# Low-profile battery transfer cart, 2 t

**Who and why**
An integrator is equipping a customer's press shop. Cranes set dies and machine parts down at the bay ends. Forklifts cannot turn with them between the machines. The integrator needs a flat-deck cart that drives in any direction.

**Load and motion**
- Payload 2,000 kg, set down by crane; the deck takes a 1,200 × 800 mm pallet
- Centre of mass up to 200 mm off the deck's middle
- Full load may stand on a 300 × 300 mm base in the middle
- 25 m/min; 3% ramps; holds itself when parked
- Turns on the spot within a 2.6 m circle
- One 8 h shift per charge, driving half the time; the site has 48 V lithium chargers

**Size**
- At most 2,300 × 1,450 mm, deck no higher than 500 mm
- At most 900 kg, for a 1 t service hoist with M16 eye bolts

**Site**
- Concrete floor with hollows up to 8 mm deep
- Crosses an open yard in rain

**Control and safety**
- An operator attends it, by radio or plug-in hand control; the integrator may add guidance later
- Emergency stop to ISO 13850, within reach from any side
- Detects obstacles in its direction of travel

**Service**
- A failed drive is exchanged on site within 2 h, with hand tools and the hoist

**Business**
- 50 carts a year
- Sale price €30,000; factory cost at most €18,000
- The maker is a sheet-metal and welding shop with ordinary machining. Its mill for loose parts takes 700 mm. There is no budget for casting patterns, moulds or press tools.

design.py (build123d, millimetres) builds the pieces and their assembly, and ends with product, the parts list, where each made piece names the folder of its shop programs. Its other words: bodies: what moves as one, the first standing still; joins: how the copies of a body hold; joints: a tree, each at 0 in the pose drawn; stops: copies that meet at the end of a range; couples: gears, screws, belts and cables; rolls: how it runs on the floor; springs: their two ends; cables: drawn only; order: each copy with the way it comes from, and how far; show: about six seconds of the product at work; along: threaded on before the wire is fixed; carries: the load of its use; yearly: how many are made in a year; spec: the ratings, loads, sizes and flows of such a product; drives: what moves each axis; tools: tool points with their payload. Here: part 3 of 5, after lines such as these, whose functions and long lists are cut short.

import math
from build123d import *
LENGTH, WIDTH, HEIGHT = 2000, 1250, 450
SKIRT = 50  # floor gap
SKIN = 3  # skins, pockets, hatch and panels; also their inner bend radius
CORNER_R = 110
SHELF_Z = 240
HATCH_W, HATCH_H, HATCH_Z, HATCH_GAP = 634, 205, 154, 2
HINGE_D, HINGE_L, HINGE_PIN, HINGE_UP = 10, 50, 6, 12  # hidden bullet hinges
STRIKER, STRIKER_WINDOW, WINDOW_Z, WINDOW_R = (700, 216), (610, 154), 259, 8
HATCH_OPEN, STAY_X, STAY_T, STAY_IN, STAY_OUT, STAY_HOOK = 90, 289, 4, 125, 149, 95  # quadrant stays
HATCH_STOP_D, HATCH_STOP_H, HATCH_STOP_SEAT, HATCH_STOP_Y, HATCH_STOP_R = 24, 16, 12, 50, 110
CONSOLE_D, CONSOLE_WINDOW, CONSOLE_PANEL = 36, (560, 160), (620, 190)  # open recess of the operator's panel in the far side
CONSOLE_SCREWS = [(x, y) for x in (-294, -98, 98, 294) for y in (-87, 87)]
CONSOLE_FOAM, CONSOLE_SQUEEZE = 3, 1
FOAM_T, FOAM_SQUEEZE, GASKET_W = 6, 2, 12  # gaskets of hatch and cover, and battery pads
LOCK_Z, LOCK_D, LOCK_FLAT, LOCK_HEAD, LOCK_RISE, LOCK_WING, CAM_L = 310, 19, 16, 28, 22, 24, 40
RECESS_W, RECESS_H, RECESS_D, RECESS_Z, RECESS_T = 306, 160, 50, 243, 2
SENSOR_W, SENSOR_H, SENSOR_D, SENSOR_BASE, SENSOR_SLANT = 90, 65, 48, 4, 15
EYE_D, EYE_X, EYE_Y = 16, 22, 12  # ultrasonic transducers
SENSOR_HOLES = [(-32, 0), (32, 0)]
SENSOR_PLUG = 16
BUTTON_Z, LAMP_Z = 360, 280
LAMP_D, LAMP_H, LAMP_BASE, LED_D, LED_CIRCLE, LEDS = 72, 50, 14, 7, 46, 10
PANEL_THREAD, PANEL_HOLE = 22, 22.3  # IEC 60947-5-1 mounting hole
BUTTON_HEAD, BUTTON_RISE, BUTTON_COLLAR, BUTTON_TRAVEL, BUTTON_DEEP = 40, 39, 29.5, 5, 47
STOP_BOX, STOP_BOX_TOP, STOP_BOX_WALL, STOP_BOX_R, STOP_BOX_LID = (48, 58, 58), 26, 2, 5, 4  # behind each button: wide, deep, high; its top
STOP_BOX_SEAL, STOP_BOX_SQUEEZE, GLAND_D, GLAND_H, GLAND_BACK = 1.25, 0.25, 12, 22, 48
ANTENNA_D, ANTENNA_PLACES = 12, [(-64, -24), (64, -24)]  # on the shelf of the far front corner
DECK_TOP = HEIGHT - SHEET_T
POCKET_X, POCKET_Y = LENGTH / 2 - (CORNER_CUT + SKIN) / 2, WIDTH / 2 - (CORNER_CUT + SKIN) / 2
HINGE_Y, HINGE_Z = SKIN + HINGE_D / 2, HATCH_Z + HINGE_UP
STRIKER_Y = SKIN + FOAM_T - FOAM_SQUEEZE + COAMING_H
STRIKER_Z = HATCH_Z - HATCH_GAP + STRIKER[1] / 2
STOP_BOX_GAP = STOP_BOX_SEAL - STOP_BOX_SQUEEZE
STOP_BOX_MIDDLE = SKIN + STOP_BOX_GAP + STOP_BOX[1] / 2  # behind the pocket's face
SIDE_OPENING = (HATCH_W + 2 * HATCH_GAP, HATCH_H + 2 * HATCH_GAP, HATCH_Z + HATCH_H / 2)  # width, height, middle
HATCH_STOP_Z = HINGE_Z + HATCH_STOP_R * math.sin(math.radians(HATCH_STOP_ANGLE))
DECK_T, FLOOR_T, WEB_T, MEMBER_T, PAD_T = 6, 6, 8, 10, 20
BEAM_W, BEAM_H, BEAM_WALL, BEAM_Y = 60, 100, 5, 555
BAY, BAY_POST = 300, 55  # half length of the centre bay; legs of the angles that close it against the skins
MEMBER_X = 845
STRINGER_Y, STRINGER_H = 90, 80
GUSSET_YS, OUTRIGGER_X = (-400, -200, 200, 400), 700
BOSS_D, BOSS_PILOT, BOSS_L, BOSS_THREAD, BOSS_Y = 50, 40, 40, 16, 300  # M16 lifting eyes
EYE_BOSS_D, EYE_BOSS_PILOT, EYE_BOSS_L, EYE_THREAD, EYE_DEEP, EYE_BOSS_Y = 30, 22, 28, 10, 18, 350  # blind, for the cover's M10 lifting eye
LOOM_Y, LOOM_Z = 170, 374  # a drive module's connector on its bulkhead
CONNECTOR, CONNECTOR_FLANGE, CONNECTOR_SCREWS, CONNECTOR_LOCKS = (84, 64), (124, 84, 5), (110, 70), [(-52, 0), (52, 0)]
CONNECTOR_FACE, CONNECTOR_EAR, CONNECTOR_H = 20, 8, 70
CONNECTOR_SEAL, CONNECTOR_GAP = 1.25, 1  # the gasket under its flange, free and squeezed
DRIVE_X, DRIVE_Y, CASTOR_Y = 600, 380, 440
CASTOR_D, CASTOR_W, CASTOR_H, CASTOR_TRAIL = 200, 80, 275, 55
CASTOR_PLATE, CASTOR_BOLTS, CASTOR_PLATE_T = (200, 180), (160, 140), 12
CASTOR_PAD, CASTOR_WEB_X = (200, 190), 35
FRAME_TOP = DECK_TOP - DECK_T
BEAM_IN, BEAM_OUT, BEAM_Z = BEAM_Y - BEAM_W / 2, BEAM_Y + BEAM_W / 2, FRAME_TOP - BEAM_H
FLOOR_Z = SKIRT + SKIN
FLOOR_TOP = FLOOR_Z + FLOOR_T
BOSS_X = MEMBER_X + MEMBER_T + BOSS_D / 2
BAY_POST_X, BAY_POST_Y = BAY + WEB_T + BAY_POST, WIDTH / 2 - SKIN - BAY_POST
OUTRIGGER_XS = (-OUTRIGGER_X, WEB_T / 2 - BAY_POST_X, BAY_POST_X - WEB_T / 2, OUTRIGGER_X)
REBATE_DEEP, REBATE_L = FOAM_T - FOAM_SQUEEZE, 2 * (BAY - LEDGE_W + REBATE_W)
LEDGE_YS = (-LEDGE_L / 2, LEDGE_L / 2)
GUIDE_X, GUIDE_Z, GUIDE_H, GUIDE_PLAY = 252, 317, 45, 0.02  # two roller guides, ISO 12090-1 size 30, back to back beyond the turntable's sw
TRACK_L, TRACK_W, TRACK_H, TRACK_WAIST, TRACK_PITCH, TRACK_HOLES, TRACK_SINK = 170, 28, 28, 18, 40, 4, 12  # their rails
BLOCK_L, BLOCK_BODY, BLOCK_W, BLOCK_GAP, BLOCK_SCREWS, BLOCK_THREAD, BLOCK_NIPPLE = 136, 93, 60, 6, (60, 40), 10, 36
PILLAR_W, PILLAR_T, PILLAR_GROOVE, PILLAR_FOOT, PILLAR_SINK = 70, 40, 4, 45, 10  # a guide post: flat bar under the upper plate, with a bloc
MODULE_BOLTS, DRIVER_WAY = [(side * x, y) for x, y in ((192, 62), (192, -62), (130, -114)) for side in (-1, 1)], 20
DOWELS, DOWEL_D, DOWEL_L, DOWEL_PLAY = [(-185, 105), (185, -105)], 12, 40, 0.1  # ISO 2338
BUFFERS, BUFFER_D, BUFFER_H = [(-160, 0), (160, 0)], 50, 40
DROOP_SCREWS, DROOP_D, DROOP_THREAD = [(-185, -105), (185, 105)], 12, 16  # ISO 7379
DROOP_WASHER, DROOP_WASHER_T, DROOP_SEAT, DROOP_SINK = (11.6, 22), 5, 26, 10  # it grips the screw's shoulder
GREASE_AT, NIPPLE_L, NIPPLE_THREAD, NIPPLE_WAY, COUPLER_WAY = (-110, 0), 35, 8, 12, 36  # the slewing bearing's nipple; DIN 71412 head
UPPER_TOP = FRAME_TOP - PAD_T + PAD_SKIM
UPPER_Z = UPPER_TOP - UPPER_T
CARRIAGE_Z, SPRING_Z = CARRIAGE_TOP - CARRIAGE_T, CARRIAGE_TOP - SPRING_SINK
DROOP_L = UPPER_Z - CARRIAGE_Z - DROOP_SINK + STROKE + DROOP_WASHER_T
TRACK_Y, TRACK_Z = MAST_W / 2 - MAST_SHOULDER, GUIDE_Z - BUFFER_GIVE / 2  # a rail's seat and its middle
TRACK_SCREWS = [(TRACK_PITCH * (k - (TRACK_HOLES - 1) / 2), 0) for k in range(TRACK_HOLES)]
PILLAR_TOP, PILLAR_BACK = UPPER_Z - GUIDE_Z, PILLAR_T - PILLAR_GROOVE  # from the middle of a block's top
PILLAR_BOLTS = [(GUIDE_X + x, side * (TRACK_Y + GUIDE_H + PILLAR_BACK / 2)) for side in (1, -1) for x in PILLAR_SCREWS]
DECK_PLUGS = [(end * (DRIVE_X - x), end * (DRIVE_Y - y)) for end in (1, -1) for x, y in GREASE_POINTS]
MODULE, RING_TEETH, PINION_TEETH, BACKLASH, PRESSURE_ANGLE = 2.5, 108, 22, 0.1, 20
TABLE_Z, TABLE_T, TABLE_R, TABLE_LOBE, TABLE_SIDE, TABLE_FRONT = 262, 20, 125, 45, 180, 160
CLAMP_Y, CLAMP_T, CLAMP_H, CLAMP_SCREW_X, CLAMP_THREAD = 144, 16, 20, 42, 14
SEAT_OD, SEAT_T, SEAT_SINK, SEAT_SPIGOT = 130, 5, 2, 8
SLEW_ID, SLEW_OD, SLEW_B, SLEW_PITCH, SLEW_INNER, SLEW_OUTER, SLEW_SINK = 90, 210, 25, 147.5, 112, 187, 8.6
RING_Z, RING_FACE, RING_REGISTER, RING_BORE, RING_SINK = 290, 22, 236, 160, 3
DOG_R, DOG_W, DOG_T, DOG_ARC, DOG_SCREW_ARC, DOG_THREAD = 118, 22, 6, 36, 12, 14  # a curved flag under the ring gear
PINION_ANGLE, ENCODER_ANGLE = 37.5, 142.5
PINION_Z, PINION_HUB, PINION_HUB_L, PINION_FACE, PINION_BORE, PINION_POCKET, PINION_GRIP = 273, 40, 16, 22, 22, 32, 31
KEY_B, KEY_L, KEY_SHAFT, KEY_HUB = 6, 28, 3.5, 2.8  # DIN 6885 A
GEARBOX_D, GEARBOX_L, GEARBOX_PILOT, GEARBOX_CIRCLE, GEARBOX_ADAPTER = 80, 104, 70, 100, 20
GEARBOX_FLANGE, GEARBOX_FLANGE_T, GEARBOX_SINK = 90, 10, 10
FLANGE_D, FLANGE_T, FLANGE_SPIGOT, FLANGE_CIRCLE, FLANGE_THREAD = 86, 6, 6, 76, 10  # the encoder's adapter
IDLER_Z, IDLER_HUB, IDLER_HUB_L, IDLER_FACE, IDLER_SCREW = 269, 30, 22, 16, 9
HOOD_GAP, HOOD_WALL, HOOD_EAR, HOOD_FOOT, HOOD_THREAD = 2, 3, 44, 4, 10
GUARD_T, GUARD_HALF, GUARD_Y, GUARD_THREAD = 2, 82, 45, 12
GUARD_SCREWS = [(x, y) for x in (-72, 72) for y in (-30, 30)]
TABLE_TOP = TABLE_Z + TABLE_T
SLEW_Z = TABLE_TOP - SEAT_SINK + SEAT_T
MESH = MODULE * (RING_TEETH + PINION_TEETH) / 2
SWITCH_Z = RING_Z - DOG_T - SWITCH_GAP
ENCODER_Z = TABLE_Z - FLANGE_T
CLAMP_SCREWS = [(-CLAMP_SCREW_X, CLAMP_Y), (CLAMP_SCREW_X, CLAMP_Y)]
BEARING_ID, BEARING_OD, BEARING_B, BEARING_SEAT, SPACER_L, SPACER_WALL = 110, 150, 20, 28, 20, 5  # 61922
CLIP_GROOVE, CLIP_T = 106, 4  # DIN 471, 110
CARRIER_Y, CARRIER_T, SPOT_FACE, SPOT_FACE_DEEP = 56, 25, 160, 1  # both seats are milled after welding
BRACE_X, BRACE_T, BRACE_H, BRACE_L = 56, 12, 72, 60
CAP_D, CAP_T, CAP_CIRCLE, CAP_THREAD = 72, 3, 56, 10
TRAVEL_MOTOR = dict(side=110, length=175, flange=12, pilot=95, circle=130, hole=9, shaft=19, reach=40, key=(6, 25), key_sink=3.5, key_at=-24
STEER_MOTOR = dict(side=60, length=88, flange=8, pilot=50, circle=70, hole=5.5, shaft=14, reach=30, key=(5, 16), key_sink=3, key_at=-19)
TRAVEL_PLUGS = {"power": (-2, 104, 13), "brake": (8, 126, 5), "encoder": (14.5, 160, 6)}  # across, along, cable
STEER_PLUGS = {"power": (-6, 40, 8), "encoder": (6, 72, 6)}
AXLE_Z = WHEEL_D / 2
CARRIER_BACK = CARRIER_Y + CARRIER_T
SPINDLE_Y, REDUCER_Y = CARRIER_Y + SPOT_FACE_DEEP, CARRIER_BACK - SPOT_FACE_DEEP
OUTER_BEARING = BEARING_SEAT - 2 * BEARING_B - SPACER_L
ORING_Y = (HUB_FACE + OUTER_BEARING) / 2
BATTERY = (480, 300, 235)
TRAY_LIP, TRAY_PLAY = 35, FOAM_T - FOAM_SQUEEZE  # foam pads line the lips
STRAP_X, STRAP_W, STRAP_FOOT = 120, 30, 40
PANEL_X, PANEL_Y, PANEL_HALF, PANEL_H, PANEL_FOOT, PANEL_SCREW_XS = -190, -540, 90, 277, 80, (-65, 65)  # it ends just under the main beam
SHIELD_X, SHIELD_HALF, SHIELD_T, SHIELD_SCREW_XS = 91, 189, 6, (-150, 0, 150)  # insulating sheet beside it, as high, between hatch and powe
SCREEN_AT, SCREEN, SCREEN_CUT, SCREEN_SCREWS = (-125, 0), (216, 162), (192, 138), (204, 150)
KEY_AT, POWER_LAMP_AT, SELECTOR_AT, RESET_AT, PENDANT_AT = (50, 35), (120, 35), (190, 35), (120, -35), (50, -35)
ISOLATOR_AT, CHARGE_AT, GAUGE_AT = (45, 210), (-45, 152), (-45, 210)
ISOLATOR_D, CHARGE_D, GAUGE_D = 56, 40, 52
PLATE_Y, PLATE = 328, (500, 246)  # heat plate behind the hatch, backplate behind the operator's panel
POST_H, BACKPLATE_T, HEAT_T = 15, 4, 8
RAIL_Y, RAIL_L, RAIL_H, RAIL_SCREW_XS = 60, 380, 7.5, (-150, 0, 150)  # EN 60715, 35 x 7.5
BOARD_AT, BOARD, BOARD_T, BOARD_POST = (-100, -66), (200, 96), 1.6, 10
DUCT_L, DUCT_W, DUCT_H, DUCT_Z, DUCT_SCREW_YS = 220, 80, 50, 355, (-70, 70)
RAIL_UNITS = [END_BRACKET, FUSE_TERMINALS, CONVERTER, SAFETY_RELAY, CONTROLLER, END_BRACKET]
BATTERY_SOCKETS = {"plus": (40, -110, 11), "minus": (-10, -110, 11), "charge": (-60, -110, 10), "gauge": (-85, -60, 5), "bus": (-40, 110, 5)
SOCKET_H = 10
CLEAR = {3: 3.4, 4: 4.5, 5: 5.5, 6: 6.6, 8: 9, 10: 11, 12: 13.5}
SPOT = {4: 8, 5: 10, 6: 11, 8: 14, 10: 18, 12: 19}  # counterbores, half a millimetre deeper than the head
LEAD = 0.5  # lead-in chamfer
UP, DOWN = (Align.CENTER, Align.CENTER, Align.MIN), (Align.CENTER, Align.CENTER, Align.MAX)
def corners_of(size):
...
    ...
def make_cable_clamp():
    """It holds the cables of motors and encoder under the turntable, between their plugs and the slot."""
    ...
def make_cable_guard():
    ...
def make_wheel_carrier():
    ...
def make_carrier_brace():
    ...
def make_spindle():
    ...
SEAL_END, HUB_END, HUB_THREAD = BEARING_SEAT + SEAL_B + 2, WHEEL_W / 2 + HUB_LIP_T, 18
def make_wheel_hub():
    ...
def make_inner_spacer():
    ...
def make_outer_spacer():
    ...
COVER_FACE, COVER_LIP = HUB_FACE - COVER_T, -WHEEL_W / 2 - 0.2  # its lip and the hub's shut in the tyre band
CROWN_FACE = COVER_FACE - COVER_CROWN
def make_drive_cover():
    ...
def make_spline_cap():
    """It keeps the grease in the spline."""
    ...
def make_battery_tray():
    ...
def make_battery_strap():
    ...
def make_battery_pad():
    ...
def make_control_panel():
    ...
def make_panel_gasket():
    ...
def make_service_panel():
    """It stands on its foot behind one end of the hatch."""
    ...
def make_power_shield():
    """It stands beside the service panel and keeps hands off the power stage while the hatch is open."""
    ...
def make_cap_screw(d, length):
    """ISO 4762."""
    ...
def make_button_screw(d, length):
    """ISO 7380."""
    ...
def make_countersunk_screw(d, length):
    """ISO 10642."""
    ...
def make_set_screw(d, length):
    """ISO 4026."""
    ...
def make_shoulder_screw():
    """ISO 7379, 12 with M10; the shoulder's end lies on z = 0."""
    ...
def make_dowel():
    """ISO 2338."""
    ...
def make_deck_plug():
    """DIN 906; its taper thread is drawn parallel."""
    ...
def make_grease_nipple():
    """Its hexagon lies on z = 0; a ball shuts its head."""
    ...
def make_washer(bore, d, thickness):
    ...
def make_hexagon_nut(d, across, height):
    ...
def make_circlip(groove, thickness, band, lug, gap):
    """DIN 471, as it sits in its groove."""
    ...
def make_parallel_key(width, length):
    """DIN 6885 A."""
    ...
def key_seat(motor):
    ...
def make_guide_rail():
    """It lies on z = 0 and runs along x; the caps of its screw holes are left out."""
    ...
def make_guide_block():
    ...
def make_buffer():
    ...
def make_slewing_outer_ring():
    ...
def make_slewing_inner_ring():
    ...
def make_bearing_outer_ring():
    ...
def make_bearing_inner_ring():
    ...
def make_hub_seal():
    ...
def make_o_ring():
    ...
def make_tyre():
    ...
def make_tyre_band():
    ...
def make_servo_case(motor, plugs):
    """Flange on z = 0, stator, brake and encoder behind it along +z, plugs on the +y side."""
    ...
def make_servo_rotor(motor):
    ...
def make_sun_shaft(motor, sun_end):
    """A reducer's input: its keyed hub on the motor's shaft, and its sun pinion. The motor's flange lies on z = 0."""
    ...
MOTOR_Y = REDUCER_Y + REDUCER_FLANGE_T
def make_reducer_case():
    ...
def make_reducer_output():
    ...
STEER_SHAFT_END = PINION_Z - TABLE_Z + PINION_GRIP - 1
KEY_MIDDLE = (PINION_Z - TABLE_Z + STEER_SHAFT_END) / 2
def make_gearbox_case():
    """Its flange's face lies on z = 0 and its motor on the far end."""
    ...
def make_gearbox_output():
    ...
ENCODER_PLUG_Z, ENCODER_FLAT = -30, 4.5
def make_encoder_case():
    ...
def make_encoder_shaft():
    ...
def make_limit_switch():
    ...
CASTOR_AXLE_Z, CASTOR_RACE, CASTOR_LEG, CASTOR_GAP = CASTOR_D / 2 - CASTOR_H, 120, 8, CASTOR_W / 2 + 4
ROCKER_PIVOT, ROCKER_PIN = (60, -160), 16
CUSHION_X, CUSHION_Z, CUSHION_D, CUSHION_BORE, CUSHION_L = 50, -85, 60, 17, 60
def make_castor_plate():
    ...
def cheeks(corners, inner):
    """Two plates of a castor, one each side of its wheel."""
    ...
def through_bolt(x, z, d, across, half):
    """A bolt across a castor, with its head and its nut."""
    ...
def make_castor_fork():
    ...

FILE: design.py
def make_castor_rocker():
    """A bell crank: the wheel on its long arm, the cushion against its short one."""
    (x, z), top, tail = ROCKER_PIVOT, CUSHION_Z + CUSHION_D / 2 + 3, -CASTOR_TRAIL - 24
    with BuildPart() as rocker:
        add(cheeks([(tail, CASTOR_AXLE_Z - 22, 20), (x + 20, z - 20, 16), (x + 20, z + 20, 10), (CUSHION_X, top - CUSHION_D - 6), (CUSHION_X, top), (CUSHION_X - 20, top), (0, z + 25, 20), (tail, CASTOR_AXLE_Z + 22, 20)], CASTOR_GAP))
        with Locations((CUSHION_X, 0, CUSHION_Z)):
            Box(10, 2 * CASTOR_GAP, CUSHION_D + 6, align=(Align.MAX, Align.CENTER, Align.CENTER))
        with Locations(Location((x, 0, z), (90, 0, 0))):
            Hole(ROCKER_PIN / 2 + 0.05)
        add(through_bolt(-CASTOR_TRAIL, CASTOR_AXLE_Z, 25, 30, CASTOR_GAP + CASTOR_LEG))
    return rocker.part


def make_castor_cushion():
    with BuildPart() as cushion:
        revolve(ring_section(CUSHION_BORE, CUSHION_D, 0, CUSHION_L), Axis.Z)
    return cushion.part


def make_castor_wheel():
    half, rim = CASTOR_W / 2, CASTOR_D - 30
    side = [(25.1 / 2, half + 3.8), (30, half + 3.8), (30, 10), (rim / 2 - 10, 10), (rim / 2 - 10, half), (rim / 2, half), (rim / 2, 12), (rim / 2 - 3, 12)]
    with BuildPart() as wheel:
        revolve(outline([*[(r, -z) for r, z in side], *reversed(side)], Plane.XZ), Axis.Z)
    return wheel.part


def make_castor_tread():
    half, rim = CASTOR_W / 2, CASTOR_D - 30
    with BuildPart() as tread:
        side = [(CASTOR_D / 2, half, 5), (rim / 2, half), (rim / 2, 12), (rim / 2 - 3, 12)]  # it is cast into a groove of the core
        revolve(outline([*side, *[(p[0], -p[1], *p[2:]) for p in reversed(side)]], Plane.XZ), Axis.Z)
    return tread.part


# ================================================================ Bought: fittings; the panel's front lies on z = 0
def make_hinge_pin_half():
    with BuildPart() as half:
        revolve(outline([(0, -HINGE_L / 2), (HINGE_D / 2, -HINGE_L / 2, 3.6), (HINGE_D / 2, -0.5), (HINGE_D / 2 - 1, -0.5), (HINGE_D / 2 - 1, 0.4), (HINGE_PIN / 2, 0.4), (HINGE_PIN / 2, 18), (0, 18)], Plane.XZ), Axis.Z)
    return half.part


def make_hinge_socket_half():
    with BuildPart() as half:
        revolve(outline([(HINGE_PIN / 2 + 0.1, 0.5), (HINGE_D / 2, 0.5), (HINGE_D / 2, HINGE_L / 2, 3.6), (0, HINGE_L / 2), (0, 19), (HINGE_PIN / 2 + 0.1, 19)], Plane.XZ), Axis.Z)
    return half.part


def make_hatch_stop():
    with BuildPart() as stop:
        revolve(turned([(HATCH_STOP_D, 0), (HATCH_STOP_D, HATCH_STOP_H, 1.5)], [(CLEAR[6], 0), (CLEAR[6], HATCH_STOP_SEAT), (SPOT[6], HATCH_STOP_SEAT), (SPOT[6], HATCH_STOP_H)]), Axis.Z)
    return stop.part


LOCK_GRIP, LOCK_PLUG, CAM_T = STRIKER_Y + SKIN, 12, 4


def make_lock_barrel():
    with BuildPart() as barrel:
        with BuildSketch():
            Circle(LOCK_D / 2)
            Rectangle(LOCK_FLAT, 2 * LOCK_D, mode=Mode.INTERSECT)
        extrude(amount=0.1 - LOCK_GRIP)
        revolve(turned([(LOCK_HEAD, 0), (LOCK_HEAD, 4, 1)]), Axis.Z)
        Hole(LOCK_PLUG / 2 + 0.05)
    return barrel.part


def make_lock_knob():
    with BuildPart() as knob:
        revolve(outline([(0, -LOCK_GRIP), (LOCK_PLUG / 2, -LOCK_GRIP), (LOCK_PLUG / 2, 4.1), (LOCK_HEAD / 2 - 1, 4.1), (LOCK_HEAD / 2 - 1, LOCK_RISE, 3), (0, LOCK_RISE)], Plane.XZ), Axis.Z)
        extrude(outline(both_sides([(9, -LOCK_WING - 9, 8), (12, 0)]), Plane.XY.offset(10)), amount=LOCK_RISE - 12)  # wing
        with Locations((0, 0, -LOCK_GRIP)):
            Box(8, 8, CAM_T, align=DOWN)  # square for the cam
        with Locations((0, 0, LOCK_RISE)):
            Cylinder(7, 1, mode=Mode.SUBTRACT)
            Box(2, 8, 12, mode=Mode.SUBTRACT)  # keyway
    return knob.part


def make_lock_cam():
    with BuildPart() as cam:
        extrude(outline(both_sides([(9, -9, 8), (9, CAM_L, 5)]), Plane.XY.offset(-LOCK_GRIP)), amount=-CAM_T)
        for side in (-1, 1):  # ramps that draw the hatch in
            extrude(outline([(side * 2, -LOCK_GRIP), (side * 9, -LOCK_GRIP), (side * 9, 0.6 - CAM_T - LOCK_GRIP)], Plane.XZ.offset(-CAM_L)), amount=CAM_L - 12, dir=(0, -1, 0), mode=Mode.SUBTRACT)
        with Locations((0, 0, -LOCK_GRIP)):
            Box(8, 8, CAM_T, align=DOWN, mode=Mode.SUBTRACT)
        with Locations((0, 0, -LOCK_GRIP - CAM_T)):
            Cylinder(6.5, 3, align=DOWN)  # its screw's head
    return cam.part


def make_ring_nut(d):
    """Behind a 3 mm panel."""
    with BuildPart() as nut:
        with BuildSketch(Plane.XY.offset(-SKIN)):
            Circle(d / 2 + 3.5)
            with PolarLocations(d / 2 + 3.5, 12):
                Circle(1.4, mode=Mode.SUBTRACT)
            Circle(d / 2, mode=Mode.SUBTRACT)
        extrude(amount=-6)
    return nut.part


COLLAR_H, NECK_L, STEM_D = 11, 13, 18


def make_operator_body():
    """Collar and threaded neck of a 22 mm button or switch."""
    with BuildPart() as body:
        revolve(turned([(PANEL_THREAD, -NECK_L), (PANEL_THREAD, 0), (BUTTON_COLLAR, 0), (BUTTON_COLLAR, COLLAR_H, 1)],
                       [(0, -NECK_L), (0, COLLAR_H - BUTTON_TRAVEL - 1), (STEM_D + 0.3, COLLAR_H - BUTTON_TRAVEL - 1), (STEM_D + 0.3, COLLAR_H)]), Axis.Z)
    return body.part


def make_stop_head():
    with BuildPart() as head:
        revolve(outline([(0, COLLAR_H - 1), (STEM_D / 2, COLLAR_H - 1), (STEM_D / 2, BUTTON_RISE - 19), (BUTTON_HEAD / 2, BUTTON_RISE - 19, 1.5), (BUTTON_HEAD / 2 - 1, BUTTON_RISE, 4), (0, BUTTON_RISE)], Plane.XZ), Axis.Z)
    return head.part


def make_contact_block(count=2):
    with BuildPart() as block:
        with Locations((0, 0, -NECK_L)):
            Box(BUTTON_COLLAR, BUTTON_COLLAR, 6, align=DOWN)
            with GridLocations(10, 0, count, 1):
                Box(9.7, 38, BUTTON_DEEP - NECK_L, align=DOWN)
        with Locations((0, 0, -BUTTON_DEEP)):
            with GridLocations(10, 28, count, 2):
                Hole(3, 2)  # terminal screws
    return block.part


def stop_box_rim():
    """Walls and corner bosses of a stop button's box, with the lid's screw holes left out."""
    with BuildSketch(mode=Mode.PRIVATE) as rim:
        RectangleRounded(*STOP_BOX[:2], STOP_BOX_R)
        Rectangle(*[side - 2 * STOP_BOX_WALL for side in STOP_BOX[:2]], mode=Mode.SUBTRACT)
        with Locations(*STOP_BOX_SCREWS):
            RectangleRounded(2 * STOP_BOX_R - 2, 2 * STOP_BOX_R - 2, 3)
        with GridLocations(*[side - 2 * STOP_BOX_WALL - 3 for side in STOP_BOX[:2]], 2, 2):
            Rectangle(3, 3)
    return rim.sketch


STOP_BOX_THREAD = 8


def make_stop_box():
    """It hangs open side down behind a pocket, held by the button's nut; its rim lies on z = 0 and the button passes its -y wall."""
    with BuildPart() as box:
        extrude(stop_box_rim(), amount=STOP_BOX[2])
        with BuildSketch(Plane.XY.offset(STOP_BOX[2])):
            RectangleRounded(*STOP_BOX[:2], STOP_BOX_R)
        extrude(amount=-STOP_BOX_WALL)
        with Locations(along(0, -STOP_BOX[1] / 2, STOP_BOX[2] - STOP_BOX_TOP)):
            Hole(PANEL_HOLE / 2, STOP_BOX_WALL)
        with Locations(*STOP_BOX_SCREWS):
            Hole(3 / 2, STOP_BOX_THREAD)
    return box.part

def make_stop_box_gasket():
    with BuildPart() as gasket:
        extrude(stop_box_rim(), amount=-STOP_BOX_SEAL)
        with Locations(*STOP_BOX_SCREWS):
            Hole(CLEAR[3] / 2)
    return gasket.part


GLAND_AT = (0, GLAND_BACK - STOP_BOX_MIDDLE)


def make_stop_box_lid():
    with BuildPart() as lid:
        with BuildSketch():
            RectangleRounded(*STOP_BOX[:2], STOP_BOX_R)
        extrude(amount=STOP_BOX_LID)
        for places, d in ((STOP_BOX_SCREWS, CLEAR[3]), ([GLAND_AT], GLAND_D)):
            with Locations(*places):
                Hole(d / 2)
    return lid.part


def make_gland():
    """M12 x 1.5, drawn tight on a 5 mm cable."""
    with BuildPart() as gland:
        revolve(turned([(GLAND_D, -8), (GLAND_D, 5.5), (16.8, 5.5), (16.8, GLAND_H - 6), (GLAND_D, GLAND_H)]), Axis.Z)
        with BuildSketch():
            RegularPolygon(15 / 2, 6, major_radius=False)
        extrude(amount=3.5)
        Hole(5 / 2)
    return gland.part


def make_operator_knob(grip):
    """The part of a 22 mm switch that a finger works: a flat button, or one with a grip or key of that size."""
    with BuildPart() as knob:
        revolve(turned([(STEM_D, COLLAR_H - 1 - (BUTTON_TRAVEL - 0.1 if grip else 0)), (STEM_D, COLLAR_H + (2 if grip else BUTTON_TRAVEL), 1)]), Axis.Z)
        if grip:
            with BuildSketch(Plane.YZ):
                with Locations((0, COLLAR_H + 1 + grip[2] / 2)):
                    RectangleRounded(grip[1], grip[2], 4)
            extrude(amount=grip[0] / 2, both=True)
    return knob.part


LAMP_STEM = 22


def make_lamp_base():
    with BuildPart() as base:
        revolve(turned([(PANEL_THREAD, -LAMP_STEM, 1), (PANEL_THREAD, 0), (LAMP_D, 0), (LAMP_D, LAMP_BASE)]), Axis.Z)
        revolve(turned([(LAMP_D - 6, LAMP_BASE), (LAMP_D - 6, LAMP_BASE + 2), (LAMP_D - 4.5, LAMP_BASE + 2), (LAMP_D - 8, LAMP_BASE + 5)], [(LAMP_D - 11, LAMP_BASE), (LAMP_D - 11, LAMP_BASE + 5)]), Axis.Z)  # bead for the lens
    return base.part


def make_lamp_lens():
    r = LAMP_D / 2 - 1
    with BuildPart() as lens:
        revolve(outline([(r - 2, LAMP_BASE), (r, LAMP_BASE), (r - 2, LAMP_H, 5), (0, LAMP_H), (0, LAMP_H - 2), (r - 4, LAMP_H - 2, 3)], Plane.XZ), Axis.Z)
        add(make_lamp_base(), mode=Mode.SUBTRACT)
        with Locations((0, 0, LAMP_H)):
            with PolarLocations(LED_CIRCLE / 2, LEDS):
                Hole(LED_D / 2, 3)
    return lens.part


def make_lamp_leds():
    with BuildPart() as leds:
        revolve(turned([(20, LAMP_BASE), (20, LAMP_H - 12), (LED_CIRCLE + 10, LAMP_H - 12), (LED_CIRCLE + 10, LAMP_H - 10)]), Axis.Z)
        with Locations((0, 0, LAMP_H - 10)):
            with PolarLocations(LED_CIRCLE / 2, LEDS):
                Cylinder(LED_D / 2, 10, align=UP)
    return leds.part


def sensor_faces():
    """The middles of the four transducers, on the two slanted faces."""
    z = SENSOR_D - (EYE_X - 4) * math.tan(math.radians(SENSOR_SLANT))
    return [Location((side * EYE_X, y, z), (0, side * SENSOR_SLANT, 0)) for side in (-1, 1) for y in (-EYE_Y, EYE_Y)]


def make_sensor_case():
    shoulder = SENSOR_D - (SENSOR_W / 2 - 4) * math.tan(math.radians(SENSOR_SLANT))
    with BuildPart() as case:
        extrude(outline(both_sides([(SENSOR_W / 2, SENSOR_BASE), (SENSOR_W / 2, shoulder, 5), (4, SENSOR_D, 5)]), Plane.XZ), amount=SENSOR_H / 2, both=True)
        with Locations(*sensor_faces()):
            Hole(EYE_D / 2, 8)
        with Locations(*[(x, y, SENSOR_BASE) for x, y in SENSOR_HOLES]):
            Hole(5 / 2, 12)
    return case.part


def make_sensor_base():
    with BuildPart() as base:
        Box(SENSOR_W, SENSOR_H - 4, SENSOR_BASE, align=UP)
        Cylinder(SENSOR_PLUG / 2, SENSOR_PLUG, align=DOWN)
        with Locations(*SENSOR_HOLES):
            Hole(CLEAR[5] / 2)
    return base.part


def make_transducer():
    with BuildPart() as eye:
        revolve(turned([(EYE_D, -8), (EYE_D, -1, LEAD)]), Axis.Z)
    return eye.part


def make_panel_unit(d, front, back, studs=()):
    """A round lamp, socket, gauge or switch: a bezel in front of the panel and a threaded barrel through it."""
    with BuildPart() as unit:
        revolve(turned([(d, -back, 1), (d, 0), (d + 8, 0), (d + 8, front, 1.5)]), Axis.Z)
        if studs:
            with Locations(*[(x, 0, -back) for x in studs]):
                Cylinder(7, SOCKET_H, align=DOWN)
    return unit.part


def make_socket(d, front, back, pins):
    with BuildPart() as socket:
        add(make_panel_unit(d, front, back))
        with Locations((0, 0, front)):
            Hole(d / 2 - 1, front - 2)
            with PolarLocations(d / 4, pins):
                Hole(d / 16, front + 8)
    return socket.part


def make_isolator():
    with BuildPart() as isolator:
        add(make_panel_unit(ISOLATOR_D, 12, PANEL_BACK, ISOLATOR_STUDS))
        revolve(turned([(30.2, -10.1), (30.2, 0.1), (12.1, 0.1), (12.1, 12)]), Axis.Z, mode=Mode.SUBTRACT)
    return isolator.part


def make_isolator_knob():
    with BuildPart() as knob:
        revolve(turned([(30, -10), (30, 0), (12, 0), (12, 12.1), (ISOLATOR_D - 6, 12.1), (ISOLATOR_D - 6, 18, 1)]), Axis.Z)
        with BuildSketch(Plane.XY.offset(18)):
            SlotOverall(ISOLATOR_D, 12, rotation=90)
        extrude(amount=18)
    return knob.part


SCREEN_BEZEL, SCREEN_DEEP, GLASS = 6, 34, (155, 88)


def make_screen_case():
    with BuildPart() as case:
        with BuildSketch():
            RectangleRounded(*SCREEN, 6)
            with Locations(*corners_of(SCREEN_SCREWS)):
                Circle(CLEAR[3] / 2, mode=Mode.SUBTRACT)
        extrude(amount=SCREEN_BEZEL)
        with BuildSketch():
            RectangleRounded(SCREEN_CUT[0] - 2, SCREEN_CUT[1] - 2, 4)
        extrude(amount=-SCREEN_DEEP)
        with Locations((0, 0, SCREEN_BEZEL)):
            Box(*GLASS, 2, align=DOWN, mode=Mode.SUBTRACT)
    return case.part


def make_screen_glass():
    with BuildPart() as glass:
        with Locations((0, 0, SCREEN_BEZEL - 2)):
            Box(*GLASS, 1.5, align=UP)
    return glass.part


ANTENNA_TAIL = 20


def make_antenna():
    with BuildPart() as antenna:
        revolve(outline([(0, -ANTENNA_TAIL), (ANTENNA_D / 2, -ANTENNA_TAIL), (ANTENNA_D / 2, 0), (16, 0), (16, 12), (10, 20), (9, 75, 6), (0, 75)], Plane.XZ), Axis.Z)
    return antenna.part


# ================================================================ Bought: electrical units
def cased(size, sockets, z=0):
    """A case with a keyed plug on top for each cable."""
    with BuildPart() as case:
        with BuildSketch(Plane.XY.offset(z)):
            RectangleRounded(size[0], size[1], min(size[0] / 20, 6))
        extrude(amount=size[2])
        for x, y, d in sockets.values():
            with Locations((x, y, z + size[2])):
                Box(d + 6, d + 6, SOCKET_H, align=UP)
                with Locations((0, d / 2 + 3, 0)):
                    Box(3, 2, SOCKET_H, align=UP)
    return case.part


def make_screwed_unit(unit):
    with BuildPart() as part:
        add(cased(unit["case"], unit["sockets"]))
        with BuildSketch():
            RectangleRounded(2 * max(x for x, _ in unit["screws"]) + 10, unit["case"][1], 4)
            with Locations(*unit["screws"]):
                Circle(CLEAR[4] / 2, mode=Mode.SUBTRACT)
        extrude(amount=unit["ear"])
    return part.part


def make_rail_unit(unit):
    """It stands on the rail's flanges, z = 0, and two catches reach under them."""
    with BuildPart() as part:
        add(cased(unit["case"], unit["sockets"]))
        for side in (-1, 1):
            extrude(outline([(side * y, z) for y, z in ((17.5, 0), (17.5, -1), (16.9, -1), (17.9, -4), (19.5, -4), (19.5, 0))], Plane.YZ), amount=unit["case"][0] / 2 - 2, both=True)
    return part.part


def make_rail():
    with BuildPart() as rail:
        extrude(folded([(-17.5, RAIL_H - 1), (-13.5, RAIL_H - 1, 0.8), (-13.5, 0, 0.8), (13.5, 0, 0.8), (13.5, RAIL_H - 1, 0.8), (17.5, RAIL_H - 1)], 1, Plane.YZ), amount=RAIL_L / 2, both=True)
        with Locations(*[(x, 0) for x in RAIL_SCREW_XS]):
            Hole(CLEAR[4] / 2)
    return rail.part


def make_battery():
    with BuildPart() as battery:
        add(cased(BATTERY, BATTERY_SOCKETS))
        chamfer(battery.edges().group_by(Axis.Z)[0], SKIN)
        for side in (-1, 1):  # handles
            extrude(folded([(-60, BATTERY[2]), (-60, BATTERY[2] + 25), (60, BATTERY[2] + 25), (60, BATTERY[2])], 8, Plane.YZ.offset(side * (BATTERY[0] / 2 - 45))), amount=6, both=True)
    return battery.part


def connector_flange():
    with BuildSketch(mode=Mode.PRIVATE) as flange:
        RectangleRounded(*CONNECTOR_FLANGE[:2], 6)
        RectangleRounded(*CONNECTOR, 4, mode=Mode.SUBTRACT)
        with Locations(*corners_of(CONNECTOR_SCREWS)):
            Circle(CLEAR[4] / 2, mode=Mode.SUBTRACT)
    return flange.sketch


def make_socket_gasket():
    with BuildPart() as gasket:
        extrude(connector_flange(), amount=-CONNECTOR_SEAL)
    return gasket.part


def make_module_socket():
    """Its flange lies on z = 0, and its back is flush with the other face of the bulkhead."""
    with BuildPart() as socket:
        with BuildSketch(Plane.XY.offset(-WEB_T - CONNECTOR_GAP)):
            RectangleRounded(*CONNECTOR, 4)
        extrude(amount=WEB_T + CONNECTOR_GAP + CONNECTOR_FACE)
        extrude(connector_flange(), amount=CONNECTOR_FLANGE[2])
        with BuildSketch():
            SlotCenterToCenter(math.dist(*CONNECTOR_LOCKS), 14)
        extrude(amount=CONNECTOR_FACE)
        extrude(connector_insert(0.2), amount=-12, mode=Mode.SUBTRACT)
        with Locations(*heads(CONNECTOR_LOCKS, CONNECTOR_FACE)):
            Hole(5 / 2, 12)
    return socket.part


def connector_insert(play):
    """One corner is cut off, so that the plug goes in one way only."""
    x, y = CONNECTOR[0] / 2 - 5 + play, CONNECTOR[1] / 2 - 5 + play
    return outline([(-x, -y), (x, -y), (x, y - 6), (x - 6, y), (-x, y)], Plane.XY.offset(CONNECTOR_FACE))


def make_module_plug():
    with BuildPart() as hood:
        with BuildSketch(Plane.XY.offset(CONNECTOR_FACE)):
            RectangleRounded(*CONNECTOR, 4)
        extrude(amount=CONNECTOR_H - CONNECTOR_FACE)
        with BuildSketch(Plane.XY.offset(CONNECTOR_FACE)):
            SlotCenterToCenter(math.dist(*CONNECTOR_LOCKS), 14)
            with Locations(*CONNECTOR_LOCKS):
                Circle(CLEAR[5] / 2, mode=Mode.SUBTRACT)
        extrude(amount=CONNECTOR_EAR)
        extrude(connector_insert(0), amount=-11)
    return hood.part


def make_duct():
    """Slotted trunking: its back lies on z = 0 and it runs along x."""
    half = DUCT_W / 2
    with BuildPart() as duct:
        extrude(outline(both_sides([(half, 0), (half, DUCT_H), (half - 2, DUCT_H), (half - 2, 2)]), Plane.YZ), amount=DUCT_L / 2, both=True)
        with Locations((0, 0, 12)):
            with GridLocations(20, 0, DUCT_L // 20 - 2, 1):
                Box(8, 2 * DUCT_W, DUCT_H - 20, align=UP, mode=Mode.SUBTRACT)
        with Locations(*[(x, 0) for x in DUCT_SCREW_YS]):
            Hole(CLEAR[5] / 2)
    return duct.part


# ================================================================ Places
def facing(origin, z_dir, x_dir):
    return Location(Plane(origin, x_dir, z_dir))


def across(x, y, z):
    """For a plate that stands across the cart, its thickness toward +x."""
    return facing((x, y, z), (1, 0, 0), (0, 1, 0))


def along(x, y, z):
    """For what stands along the cart or on a wall, its thickness toward -y."""
    return facing((x, y, z), (0, -1, 0), (1, 0, 0))


def each(frames, *places):
    return [frame * place for frame in frames for place in places]


def heads(points, z):
    """Screws that go in along -z."""
    return [Pos(x, y, z) for x, y in points]


def heads_below(points, z):
    return [Pos(x, y, z) * Rot(180, 0, 0) for x, y in points]


def meshed(angle):
    """How a small gear at that angle round the ring gear is turned."""
    return Rot(0, 0, angle + 180 + (angle * RING_TEETH + 180) / PINION_TEETH)


ENDS = [Location(), Rot(0, 0, 180)]  # front and rear are alike, turned half round
SIDE_WALLS = each(ENDS, Pos(0, -WIDTH / 2, 0))
END_WALLS = each(ENDS, Rot(0, 0, 90) * Pos(0, -LENGTH / 2, 0))
SIGNS = [(1, 1), (-1, 1), (-1, -1), (1, -1)]
POCKETS = [Location((x * POCKET_X, y * POCKET_Y, 0), (0, 0, 135 + 90 * k)) for k, (x, y) in enumerate(SIGNS)]
BUTTONS, LAMPS = each(POCKETS, along(0, -SKIN, BUTTON_Z)), each(POCKETS, along(0, -SKIN, LAMP_Z))
STOP_BOXES = each(POCKETS, Pos(0, STOP_BOX_MIDDLE - SKIN, BUTTON_Z + STOP_BOX_TOP - STOP_BOX[2]))
STOP_LIDS = each(STOP_BOXES, Pos(0, 0, -STOP_BOX_GAP - STOP_BOX_LID))
GLANDS = each(STOP_LIDS, *heads_below([GLAND_AT], 0))
ANTENNAS = each(POCKETS[:1], *heads(ANTENNA_PLACES, SHELF_Z))
SENSORS = each(END_WALLS, along(0, RECESS_D, RECESS_Z))
HATCH_WALL, CONSOLE = SIDE_WALLS[0], SIDE_WALLS[1] * along(0, CONSOLE_D, SIDE_OPENING[2])
LOCK = HATCH_WALL * along(0, 0, LOCK_Z)
HINGES = [HATCH_WALL * facing((side * (HATCH_W + HATCH_GAP) / 2, HINGE_Y, HINGE_Z), (-side, 0, 0), (0, 1, 0)) for side in (-1, 1)]
HATCH_STOPS = [HATCH_WALL * facing((side * BAY, HATCH_STOP_Y, HATCH_STOP_Z), (-side, 0, 0), (0, 1, 0)) for side in (-1, 1)]
DRIVES = each(ENDS, Pos(DRIVE_X, DRIVE_Y, 0) * Rot(0, 0, 180))  # the travel motor points inboard, so that the wheel can stand far out
STOOLS = each(ENDS, Pos(DRIVE_X, -CASTOR_Y, CASTOR_H))
CASTORS = [Pos(stool.position) for stool in STOOLS]
CASTOR_WHEELS = each(CASTORS, along(-CASTOR_TRAIL, 0, CASTOR_AXLE_Z))
SPRING_SEATS = each(DRIVES, *heads(SPRINGS, SPRING_Z))
TRACKS = each(DRIVES, *[facing((GUIDE_X, side * TRACK_Y, TRACK_Z), (0, side, 0), (0, 0, 1)) for side in (1, -1)])
BLOCKS = each(TRACKS, Pos(GUIDE_Z - TRACK_Z, 0, 0))
PILLARS = each(BLOCKS, Pos(0, 0, GUIDE_H))
DROOP_STOPS = each(DRIVES, *heads_below(DROOP_SCREWS, UPPER_Z))
CONNECTORS = each(ENDS, across(BAY + WEB_T + CONNECTOR_GAP, LOOM_Y, LOOM_Z))
AXLES = each(DRIVES, facing((0, 0, AXLE_Z), (0, 1, 0), (-1, 0, 0)))
TRAVEL_MOTORS = each(AXLES, Pos(0, 0, MOTOR_Y))
BEARINGS = each(AXLES, Pos(0, 0, BEARING_SEAT - BEARING_B), Pos(0, 0, OUTER_BEARING))
GEARBOXES, ENCODERS = each(DRIVES, Pos(*PINION_AT, TABLE_Z)), each(DRIVES, Pos(*ENCODER_AT, ENCODER_Z))
PINIONS, IDLERS = each(GEARBOXES, meshed(PINION_ANGLE)), each(ENCODERS, meshed(ENCODER_ANGLE))
STEER_MOTORS = each(GEARBOXES, Pos(0, 0, -GEARBOX_L) * Rot(0, 180, 0))
CONTROL_PANEL, SERVICE_PANEL = CONSOLE * Pos(0, 0, CONSOLE_FOAM - CONSOLE_SQUEEZE), Pos(PANEL_X, PANEL_Y, FLOOR_TOP)
SCREEN_PLACE, KEY, POWER_LAMP, SELECTOR, RESET, PENDANT = each([CONTROL_PANEL], *heads((SCREEN_AT, KEY_AT, POWER_LAMP_AT, SELECTOR_AT, RESET_AT, PENDANT_AT), SKIN))
ISOLATOR, CHARGE, GAUGE = [SERVICE_PANEL * along(x, 0, z) for x, z in (ISOLATOR_AT, CHARGE_AT, GAUGE_AT)]
BATTERY_PLACE = Pos(0, 0, FLOOR_TOP + SKIN)
TRAY_PADS = [BATTERY_PLACE * Rot(0, 0, 90 * k) * facing((BATTERY[k % 2] / 2 + TRAY_PLAY, 0, TRAY_LIP - STRAP_W / 2), (-1, 0, 0), (0, 0, 1)) for k in range(4)]
BACKPLATE_TOP, HEAT_TOP = ENDS[1] * Pos(0, -PLATE_Y, FLOOR_TOP + POST_H + BACKPLATE_T), ENDS[1] * Pos(0, PLATE_Y, FLOOR_TOP + HEAT_T)
BOARD_PLACE = BACKPLATE_TOP * Pos(*BOARD_AT, BOARD_POST)
RAIL_WIDTHS = [unit["case"][0] for unit in RAIL_UNITS]
ON_RAIL = [BACKPLATE_TOP * Pos(sum(RAIL_WIDTHS[:k]) + (w - sum(RAIL_WIDTHS)) / 2, RAIL_Y, RAIL_H) for k, w in enumerate(RAIL_WIDTHS)]
DUCTS = each(ENDS, facing((BAY, 0, DUCT_Z), (-1, 0, 0), (0, 1, 0)))
PANEL_BACK, ISOLATOR_STUDS = 45, (-16, 16)  # depth of the round panel units


def on_heat_plate(unit):
    return [HEAT_TOP * Pos(*p, 0) for p in unit["at"]]


def copies(shape, places):
    return [place * shape for place in places]


if __name__ == "__main__":
    m4x12, m5x16, m6x20, m8x40 = make_cap_screw(4, 12), make_cap_screw(5, 16), make_cap_screw(6, 20), make_cap_screw(8, 40)
    m5x10, m6x10, m8x30, nipple = make_button_screw(5, 10), make_button_screw(6, 10), make_cap_screw(8, 30), make_grease_nipple()
    body, contacts, nut22 = make_operator_body(), make_contact_block(), make_ring_nut(PANEL_THREAD)
    assembly = Compound(children=[
        Pos(0, 0, FRAME_TOP) * make_deck_plate(),  # Deck plate-1
        *copies(make_deck_plug(), heads(DECK_PLUGS, DECK_TOP)),  # Deck plug
        *copies(make_main_beam(), each(ENDS, Pos(0, BEAM_Y, BEAM_Z + BEAM_H / 2))),  # Main beam
        *copies(make_bulkhead(), each(ENDS, across(BAY, 0, FLOOR_TOP))),  # Bulkhead
        *copies(make_end_member(), each(ENDS, across(MEMBER_X, 0, BEAM_Z))),  # End member
        *copies(make_stringer(), each(ENDS, *[along(BAY + WEB_T, y, FRAME_TOP - STRINGER_H) for y in (STRINGER_Y, WEB_T - STRINGER_Y)])),  # Stringer
        *copies(make_end_gusset(), each(ENDS, *[along(MEMBER_X + MEMBER_T, y + DECK_T / 2, FRAME_TOP) for y in GUSSET_YS])),  # End gusset
        *copies(make_outrigger(), each(ENDS, *[across(x - WEB_T / 2, BEAM_OUT, FRAME_TOP) for x in OUTRIGGER_XS])),  # Outrigger
        *copies(make_bay_post(), [Location((x * BAY_POST_X, y * BAY_POST_Y, FLOOR_TOP), (0, 0, -90 * k)) for k, (x, y) in enumerate(SIGNS)]),  # Bay post
        *copies(make_drive_pad(), each(DRIVES, Pos(0, 0, FRAME_TOP - PAD_T))),  # Drive pad
        *copies(make_castor_web(), each(STOOLS, across(-CASTOR_WEB_X - MEMBER_T, 0, PAD_T), across(CASTOR_WEB_X, 0, PAD_T))),  # Castor web
        *copies(make_castor_pad(), CASTORS),  # Castor pad
        *copies(make_cover_ledge(), each(ENDS, *[Location((BAY, y, FRAME_TOP), (0, 0, -90)) for y in LEDGE_YS])),  # Cover ledge
        *copies(make_cover_sill(), each(ENDS, Pos(0, BEAM_IN, FRAME_TOP))),  # Cover sill
        *copies(make_lifting_boss(), each(ENDS, *[Pos(BOSS_X, y, DECK_TOP - BOSS_L) for y in (-BOSS_Y, BOSS_Y)])),  # Lifting boss
        Pos(0, 0, FLOOR_Z) * make_floor_pan(),  # Floor pan-1
        Pos(0, 0, FRAME_TOP) * make_access_cover(),  # Access cover-1
        *copies(make_cover_rib(), [along(0, y + DECK_T / 2, FRAME_TOP) for y in RIB_YS]),  # Cover rib
        *copies(make_cover_boss(), heads(EYE_BOSSES, DECK_TOP - EYE_BOSS_L)),  # Cover boss
        Pos(0, 0, FRAME_TOP - REBATE_DEEP) * make_cover_gasket(),  # Cover gasket-1
        *copies(make_countersunk_screw(6, 14), heads(COVER_SCREWS, DECK_TOP)),  # Cover screw
        *copies(make_deck_sheet(), [Pos(0, 0, DECK_TOP), Pos(0, 0, HEIGHT) * Rot(0, 180, 0)]),  # Deck sheet
        *copies(make_side_skin(), SIDE_WALLS),  # Side skin
        *copies(make_end_skin(), END_WALLS),  # End skin
        *copies(make_lower_corner(), [Location((x * (LENGTH / 2 - CORNER_R), y * (WIDTH / 2 - CORNER_R), SKIRT), (0, 0, 90 * k)) for k, (x, y) in enumerate(SIGNS)]),  # Lower corner
        POCKETS[0] * make_antenna_pocket(),  # Antenna pocket-1
        *copies(make_corner_pocket(), POCKETS[1:]),  # Corner pocket
        *copies(make_corner_rim(), each(POCKETS, Pos(0, 0, DECK_TOP))),  # Corner rim
        *copies(make_sensor_recess(), SENSORS),  # Sensor recess
        CONSOLE * make_panel_recess(),  # Panel recess-1
        HATCH_WALL * make_hatch(),  # Hatch-1
        *copies(make_hatch_stay(), [HATCH_WALL * across(x, HINGE_Y, HINGE_Z) for x in (-STAY_X - STAY_T, STAY_X)]),  # Hatch stay
        *copies(make_hatch_stop(), HATCH_STOPS),  # Hatch stop
        *copies(m6x20, each(HATCH_STOPS, Pos(0, 0, HATCH_STOP_SEAT))),  # Hatch stop screw
        HATCH_WALL * along(0, STRIKER_Y, STRIKER_Z) * make_hatch_striker(),  # Hatch striker-1
        HATCH_WALL * along(0, STRIKER_Y, WINDOW_Z) * make_hatch_coaming(),  # Hatch coaming-1
        HATCH_WALL * along(0, SKIN + FOAM_T, WINDOW_Z) * make_hatch_gasket(),  # Hatch gasket-1
        *copies(make_hinge_pin_half(), HINGES),  # Hinge pin half
        *copies(make_hinge_socket_half(), HINGES),  # Hinge socket half
        LOCK * make_lock_barrel(),  # Lock barrel-1
        LOCK * make_lock_knob(),  # Lock knob-1
        LOCK * make_lock_cam(),  # Lock cam-1
        LOCK * Pos(0, 0, -SKIN - 3) * make_hexagon_nut(LOCK_D, 22, 3),  # Lock nut-1
        *copies(body, BUTTONS),  # Stop button body
        *copies(make_stop_head(), BUTTONS),  # Stop button head
        *copies(nut22, each(BUTTONS, Pos(0, 0, -STOP_BOX_GAP - STOP_BOX_WALL))),  # Stop button nut
        *copies(contacts, BUTTONS),  # Stop button contacts
        *copies(make_washer(PANEL_HOLE, 34, STOP_BOX_SEAL), each(BUTTONS, Pos(0, 0, -SKIN - STOP_BOX_SEAL))),  # Stop box seal
        *copies(make_stop_box(), STOP_BOXES),  # Stop box
        *copies(make_stop_box_gasket(), STOP_BOXES),  # Stop box gasket
        *copies(make_stop_box_lid(), STOP_LIDS),  # Stop box lid
        *copies(make_cap_screw(3, 10), each(STOP_LIDS, *heads_below(STOP_BOX_SCREWS, 0))),  # Stop box screw
        *copies(make_gland(), GLANDS),  # Stop box gland
        *copies(make_lamp_base(), LAMPS),  # Lamp base
        *copies(make_lamp_lens(), LAMPS),  # Lamp lens
        *copies(make_lamp_leds(), LAMPS),  # Lamp LED ring
        *copies(nut22, LAMPS),  # Lamp nut
        *copies(make_sensor_case(), SENSORS),  # Sensor case
        *copies(make_sensor_base(), SENSORS),  # Sensor base
        *copies(make_transducer(), each(SENSORS, *sensor_faces())),  # Sensor transducer
        *copies(m5x16, each(SENSORS, *heads_below(SENSOR_HOLES, -RECESS_T))),  # Sensor screw
        *copies(make_castor_plate(), CASTORS),  # Castor plate
        *copies(make_castor_fork(), CASTORS),  # Castor fork
        *copies(make_castor_rocker(), CASTORS),  # Castor rocker
        *copies(make_castor_cushion(), each(CASTORS, across(CUSHION_X, 0, CUSHION_Z))),  # Castor cushion
        *copies(make_castor_wheel(), CASTOR_WHEELS),  # Castor wheel
        *copies(make_castor_tread(), CASTOR_WHEELS),  # Castor tread
        *copies(make_cap_screw(12, 30), each(CASTORS, *heads_below(corners_of(CASTOR_BOLTS), -CASTOR_PLATE_T))),  # Castor bolt
        *copies(make_upper_plate(), each(DRIVES, Pos(0, 0, UPPER_Z))),  # Upper plate
        *copies(make_cap_screw(10, 35), each(DRIVES, *heads_below(MODULE_BOLTS, UPPER_Z))),  # Module bolt
        *copies(make_dowel(), each(DRIVES, *heads(DOWELS, UPPER_Z))),  # Module dowel
        *copies(make_guide_post(), PILLARS),  # Guide post
        *copies(make_cap_screw(12, 35), each(DRIVES, *heads(PILLAR_BOLTS, UPPER_TOP - 12.5))),  # Guide post screw
        *copies(make_guide_block(), BLOCKS),  # Guide block
        *copies(make_cap_screw(8, 35), each(PILLARS, *heads(corners_of(BLOCK_SCREWS), PILLAR_BACK - PILLAR_SINK))),  # Guide block screw
        *copies(nipple, each(BLOCKS, across(BLOCK_L / 2, 0, BLOCK_NIPPLE))),  # Guide nipple
        *copies(make_carriage_plate(), each(DRIVES, Pos(0, 0, CARRIAGE_Z))),  # Carriage plate
        *copies(make_guide_mast(), each(DRIVES, Pos(GUIDE_X, 0, TRACK_Z))),  # Guide mast
        *copies(make_guide_rail(), TRACKS),  # Guide rail
        *copies(m8x30, each(TRACKS, *heads(TRACK_SCREWS, TRACK_H - TRACK_SINK))),  # Guide rail screw
        *copies(make_spring(), SPRING_SEATS),  # Spring
        *copies(make_buffer(), each(DRIVES, *heads(BUFFERS, UPPER_Z))),  # Buffer
        *copies(make_shoulder_screw(), DROOP_STOPS),  # Droop screw
        *copies(make_washer(*DROOP_WASHER, DROOP_WASHER_T), each(DROOP_STOPS, Pos(0, 0, DROOP_L - DROOP_WASHER_T))),  # Droop washer
        *copies(make_cable_clamp(), each(DRIVES, Pos(0, CLAMP_Y, TABLE_Z))),  # Cable clamp
        *copies(make_cap_screw(5, 25), each(DRIVES, *heads_below(CLAMP_SCREWS, TABLE_Z - CLAMP_H + 5.5))),  # Cable clamp screw
        *copies(make_ring_gear(), each(DRIVES, Pos(0, 0, RING_Z))),  # Ring gear
        *copies(nipple, each(DRIVES, Pos(*GREASE_AT, RING_Z + RING_H))),  # Slewing nipple

        *copies(make_steering_dog(), each(DRIVES, Pos(0, 0, RING_Z - DOG_T))),  # Steering dog
        *copies(make_countersunk_screw(6, 16), each(DRIVES, *heads_below(DOG_SCREWS, RING_Z - DOG_T))),  # Dog screw
        *copies(make_slewing_outer_ring(), each(DRIVES, Pos(0, 0, SLEW_Z + SLEW_B) * Rot(180, 0, 15))),  # Slewing outer ring
        *copies(make_slewing_inner_ring(), each(DRIVES, Pos(0, 0, SLEW_Z) * Rot(0, 0, 15))),  # Slewing inner ring
        *copies(m8x40, each(DRIVES, *heads_below(OUTER_SCREWS, SLEW_Z + SLEW_SINK))),  # Outer ring screw
        *copies(m8x30, each(DRIVES, *heads_below(INNER_SCREWS, TABLE_Z + 8.5))),  # Inner ring screw
        *copies(make_seat_ring(), each(DRIVES, Pos(0, 0, TABLE_TOP - SEAT_SINK))),  # Seat ring
        *copies(make_turntable(), each(DRIVES, Pos(0, 0, TABLE_Z))),  # Turntable
        *copies(make_wheel_carrier(), each(AXLES, Pos(0, 0, CARRIER_Y))),  # Wheel carrier
        *copies(make_carrier_brace(), each(DRIVES, *[across(x, CARRIER_BACK, TABLE_Z) for x in (-BRACE_X - BRACE_T, BRACE_X)])),  # Carrier brace
        *copies(make_cap_screw(6, 16), each(DRIVES, *heads(STOP_SCREWS, TABLE_TOP))),  # Steering stop
        *copies(make_limit_switch(), each(DRIVES, *heads(SWITCHES, SWITCH_Z))),  # Limit switch
        *copies(make_hexagon_nut(8, 13, 4), each(DRIVES, *heads(SWITCHES, TABLE_Z - 4))),  # Limit switch nut
        *copies(make_cable_guard(), each(DRIVES, Pos(0, 0, TABLE_Z - GUARD_T))),  # Cable guard
        *copies(m5x10, each(DRIVES, *heads_below(GUARD_SCREWS, TABLE_Z - GUARD_T))),  # Guard screw
        *copies(make_gearbox_case(), GEARBOXES),  # Steering gearbox case
        *copies(make_gearbox_output(), PINIONS),  # Steering gearbox output
        *copies(make_sun_shaft(STEER_MOTOR, 42 - GEARBOX_L), STEER_MOTORS),  # Steering gearbox input
        *copies(m6x20, each(GEARBOXES, *heads_below(GEARBOX_SCREWS, -GEARBOX_FLANGE_T))),  # Gearbox screw
        *copies(make_servo_case(STEER_MOTOR, STEER_PLUGS), STEER_MOTORS),  # Steering motor stator
        *copies(make_servo_rotor(STEER_MOTOR), STEER_MOTORS),  # Steering motor rotor
        *copies(make_parallel_key(*STEER_MOTOR["key"]), each(STEER_MOTORS, key_seat(STEER_MOTOR))),  # Steering motor key
        *copies(m5x16, each(STEER_MOTORS, *heads(STEER_SCREWS, STEER_MOTOR["flange"]))),  # Steering motor screw
        *copies(make_steering_pinion(), each(PINIONS, Pos(0, 0, PINION_Z - TABLE_Z))),  # Steering pinion
        *copies(make_parallel_key(KEY_B, KEY_L), each(PINIONS, facing((PINION_BORE / 2 - KEY_SHAFT, 0, KEY_MIDDLE), (1, 0, 0), (0, 0, 1)))),  # Pinion key
        *copies(make_washer(9, 28, 3), each(PINIONS, Pos(0, 0, STEER_SHAFT_END + 1))),  # Pinion washer
        *copies(make_button_screw(8, 16), each(PINIONS, Pos(0, 0, STEER_SHAFT_END + 4))),  # Pinion screw
        *copies(make_encoder_case(), ENCODERS),  # Encoder case
        *copies(make_encoder_shaft(), IDLERS),  # Encoder shaft
        *copies(make_encoder_flange(), ENCODERS),  # Encoder flange
        *copies(make_cap_screw(4, 14), each(ENCODERS, *heads(ENCODER_SCREWS, FLANGE_T + FLANGE_SPIGOT - 4.5))),  # Encoder screw
        *copies(m4x12, each(ENCODERS, *heads_below(FLANGE_SCREWS, 0))),  # Encoder flange screw
        *copies(make_encoder_gear(), each(IDLERS, Pos(0, 0, IDLER_Z - ENCODER_Z))),  # Encoder gear
        *copies(make_set_screw(4, 10), each(IDLERS, across(ENCODER_FLAT + 10, 0, IDLER_Z - ENCODER_Z + IDLER_SCREW))),  # Encoder set screw
        *copies(make_gear_hood(), each(DRIVES, *[Rot(0, 0, angle) * Pos(MESH, 0, TABLE_TOP) for angle in (PINION_ANGLE, ENCODER_ANGLE)])),  # Gear hood
        *copies(m4x12, each(DRIVES, *heads(HOOD_SCREWS, TABLE_TOP + HOOD_FOOT))),  # Hood screw
        *copies(make_spindle(), AXLES),  # Spindle
        *copies(make_cap_screw(8, 25), each(AXLES, *heads(SPINDLE_SCREWS, REDUCER_Y - 8.5))),  # Spindle screw
        *copies(make_bearing_inner_ring(), BEARINGS),  # Hub bearing inner ring
        *copies(make_bearing_outer_ring(), BEARINGS),  # Hub bearing outer ring
        *copies(make_inner_spacer(), each(AXLES, Pos(0, 0, OUTER_BEARING + BEARING_B))),  # Inner spacer
        *copies(make_outer_spacer(), each(AXLES, Pos(0, 0, OUTER_BEARING + BEARING_B))),  # Outer spacer
        *copies(make_circlip(CLIP_GROOVE, CLIP_T, 9.6, 10.1, 11), each(AXLES, Pos(0, 0, OUTER_BEARING - CLIP_T))),  # Spindle circlip
        *copies(make_hub_seal(), each(AXLES, Pos(0, 0, SEAL_END - 1) * Rot(180, 0, 0))),  # Hub seal
        *copies(make_wheel_hub(), AXLES),  # Wheel hub
        *copies(make_tyre_band(), AXLES),  # Tyre band
        *copies(make_tyre(), AXLES),  # Tyre
        *copies(make_drive_cover(), AXLES),  # Drive cover
        *copies(make_o_ring(), each(AXLES, Pos(0, 0, ORING_Y))),  # Cover O-ring
        *copies(make_cap_screw(8, 20), each(AXLES, *heads_below(HUB_SCREWS, COVER_FACE + 8.5))),  # Hub screw
        *copies(make_spline_cap(), each(AXLES, Pos(0, 0, CROWN_FACE - CAP_T))),  # Spline cap
        *copies(m5x10, each(AXLES, *heads_below(CAP_SCREWS, CROWN_FACE - CAP_T))),  # Spline cap screw
        *copies(make_reducer_case(), AXLES),  # Travel reducer case
        *copies(make_reducer_output(), AXLES),  # Travel reducer output
        *copies(make_sun_shaft(TRAVEL_MOTOR, 2 - MOTOR_Y), TRAVEL_MOTORS),  # Travel reducer input
        *copies(make_servo_case(TRAVEL_MOTOR, TRAVEL_PLUGS), TRAVEL_MOTORS),  # Travel motor stator
        *copies(make_servo_rotor(TRAVEL_MOTOR), TRAVEL_MOTORS),  # Travel motor rotor
        *copies(make_parallel_key(*TRAVEL_MOTOR["key"]), each(TRAVEL_MOTORS, key_seat(TRAVEL_MOTOR))),  # Travel motor key
        *copies(m8x40, each(TRAVEL_MOTORS, *heads(TRAVEL_SCREWS, TRAVEL_MOTOR["flange"]))),  # Travel motor screw
        BATTERY_PLACE * make_battery_tray(),  # Battery tray-1
        BATTERY_PLACE * make_battery(),  # Battery-1
        *copies(make_battery_strap(), [Pos(x, 0, FLOOR_TOP) for x in (-STRAP_X, STRAP_X)]),  # Battery strap
        *copies(make_battery_pad(), [Pos(x, 0, FLOOR_TOP + STRAP_H - FOAM_T) for x in (-STRAP_X, STRAP_X)] + TRAY_PADS),  # Battery pad
        *copies(m6x10, heads(STRAP_SCREWS, FLOOR_TOP + SKIN)),  # Strap screw
        CONTROL_PANEL * make_control_panel(),  # Control panel-1
        CONSOLE * make_panel_gasket(),  # Panel gasket-1
        *copies(make_button_screw(5, 8), each([CONTROL_PANEL], *heads(CONSOLE_SCREWS, SKIN))),  # Control panel screw
        SERVICE_PANEL * make_service_panel(),  # Service panel-1
        *copies(m6x10, heads(PANEL_SCREWS, FLOOR_TOP + SKIN)),  # Panel screw
        Pos(SHIELD_X, PANEL_Y, FLOOR_TOP) * make_power_shield(),  # Power shield-1
        *copies(make_button_screw(6, 12), heads(SHIELD_SCREWS, FLOOR_TOP + SHIELD_T)),  # Shield screw
        SCREEN_PLACE * make_screen_case(),  # Touch screen case-1
        SCREEN_PLACE * make_screen_glass(),  # Touch screen glass-1
        *copies(make_cap_screw(3, 10), each([SCREEN_PLACE], *heads(corners_of(SCREEN_SCREWS), SCREEN_BEZEL))),  # Screen screw
        KEY * body,  # Key switch body-1
        KEY * make_operator_knob((2, 22, 28)),  # Key switch key-1
        KEY * nut22,  # Key switch nut-1
        KEY * contacts,  # Key switch contacts-1
        SELECTOR * body,  # Selector body-1
        SELECTOR * make_operator_knob((7, 26, 14)),  # Selector handle-1
        SELECTOR * nut22,  # Selector nut-1
        SELECTOR * make_contact_block(3),  # Selector contacts-1
        RESET * body,  # Reset button body-1
        RESET * make_operator_knob(None),  # Reset button cap-1
        RESET * nut22,  # Reset button nut-1
        RESET * contacts,  # Reset button contacts-1
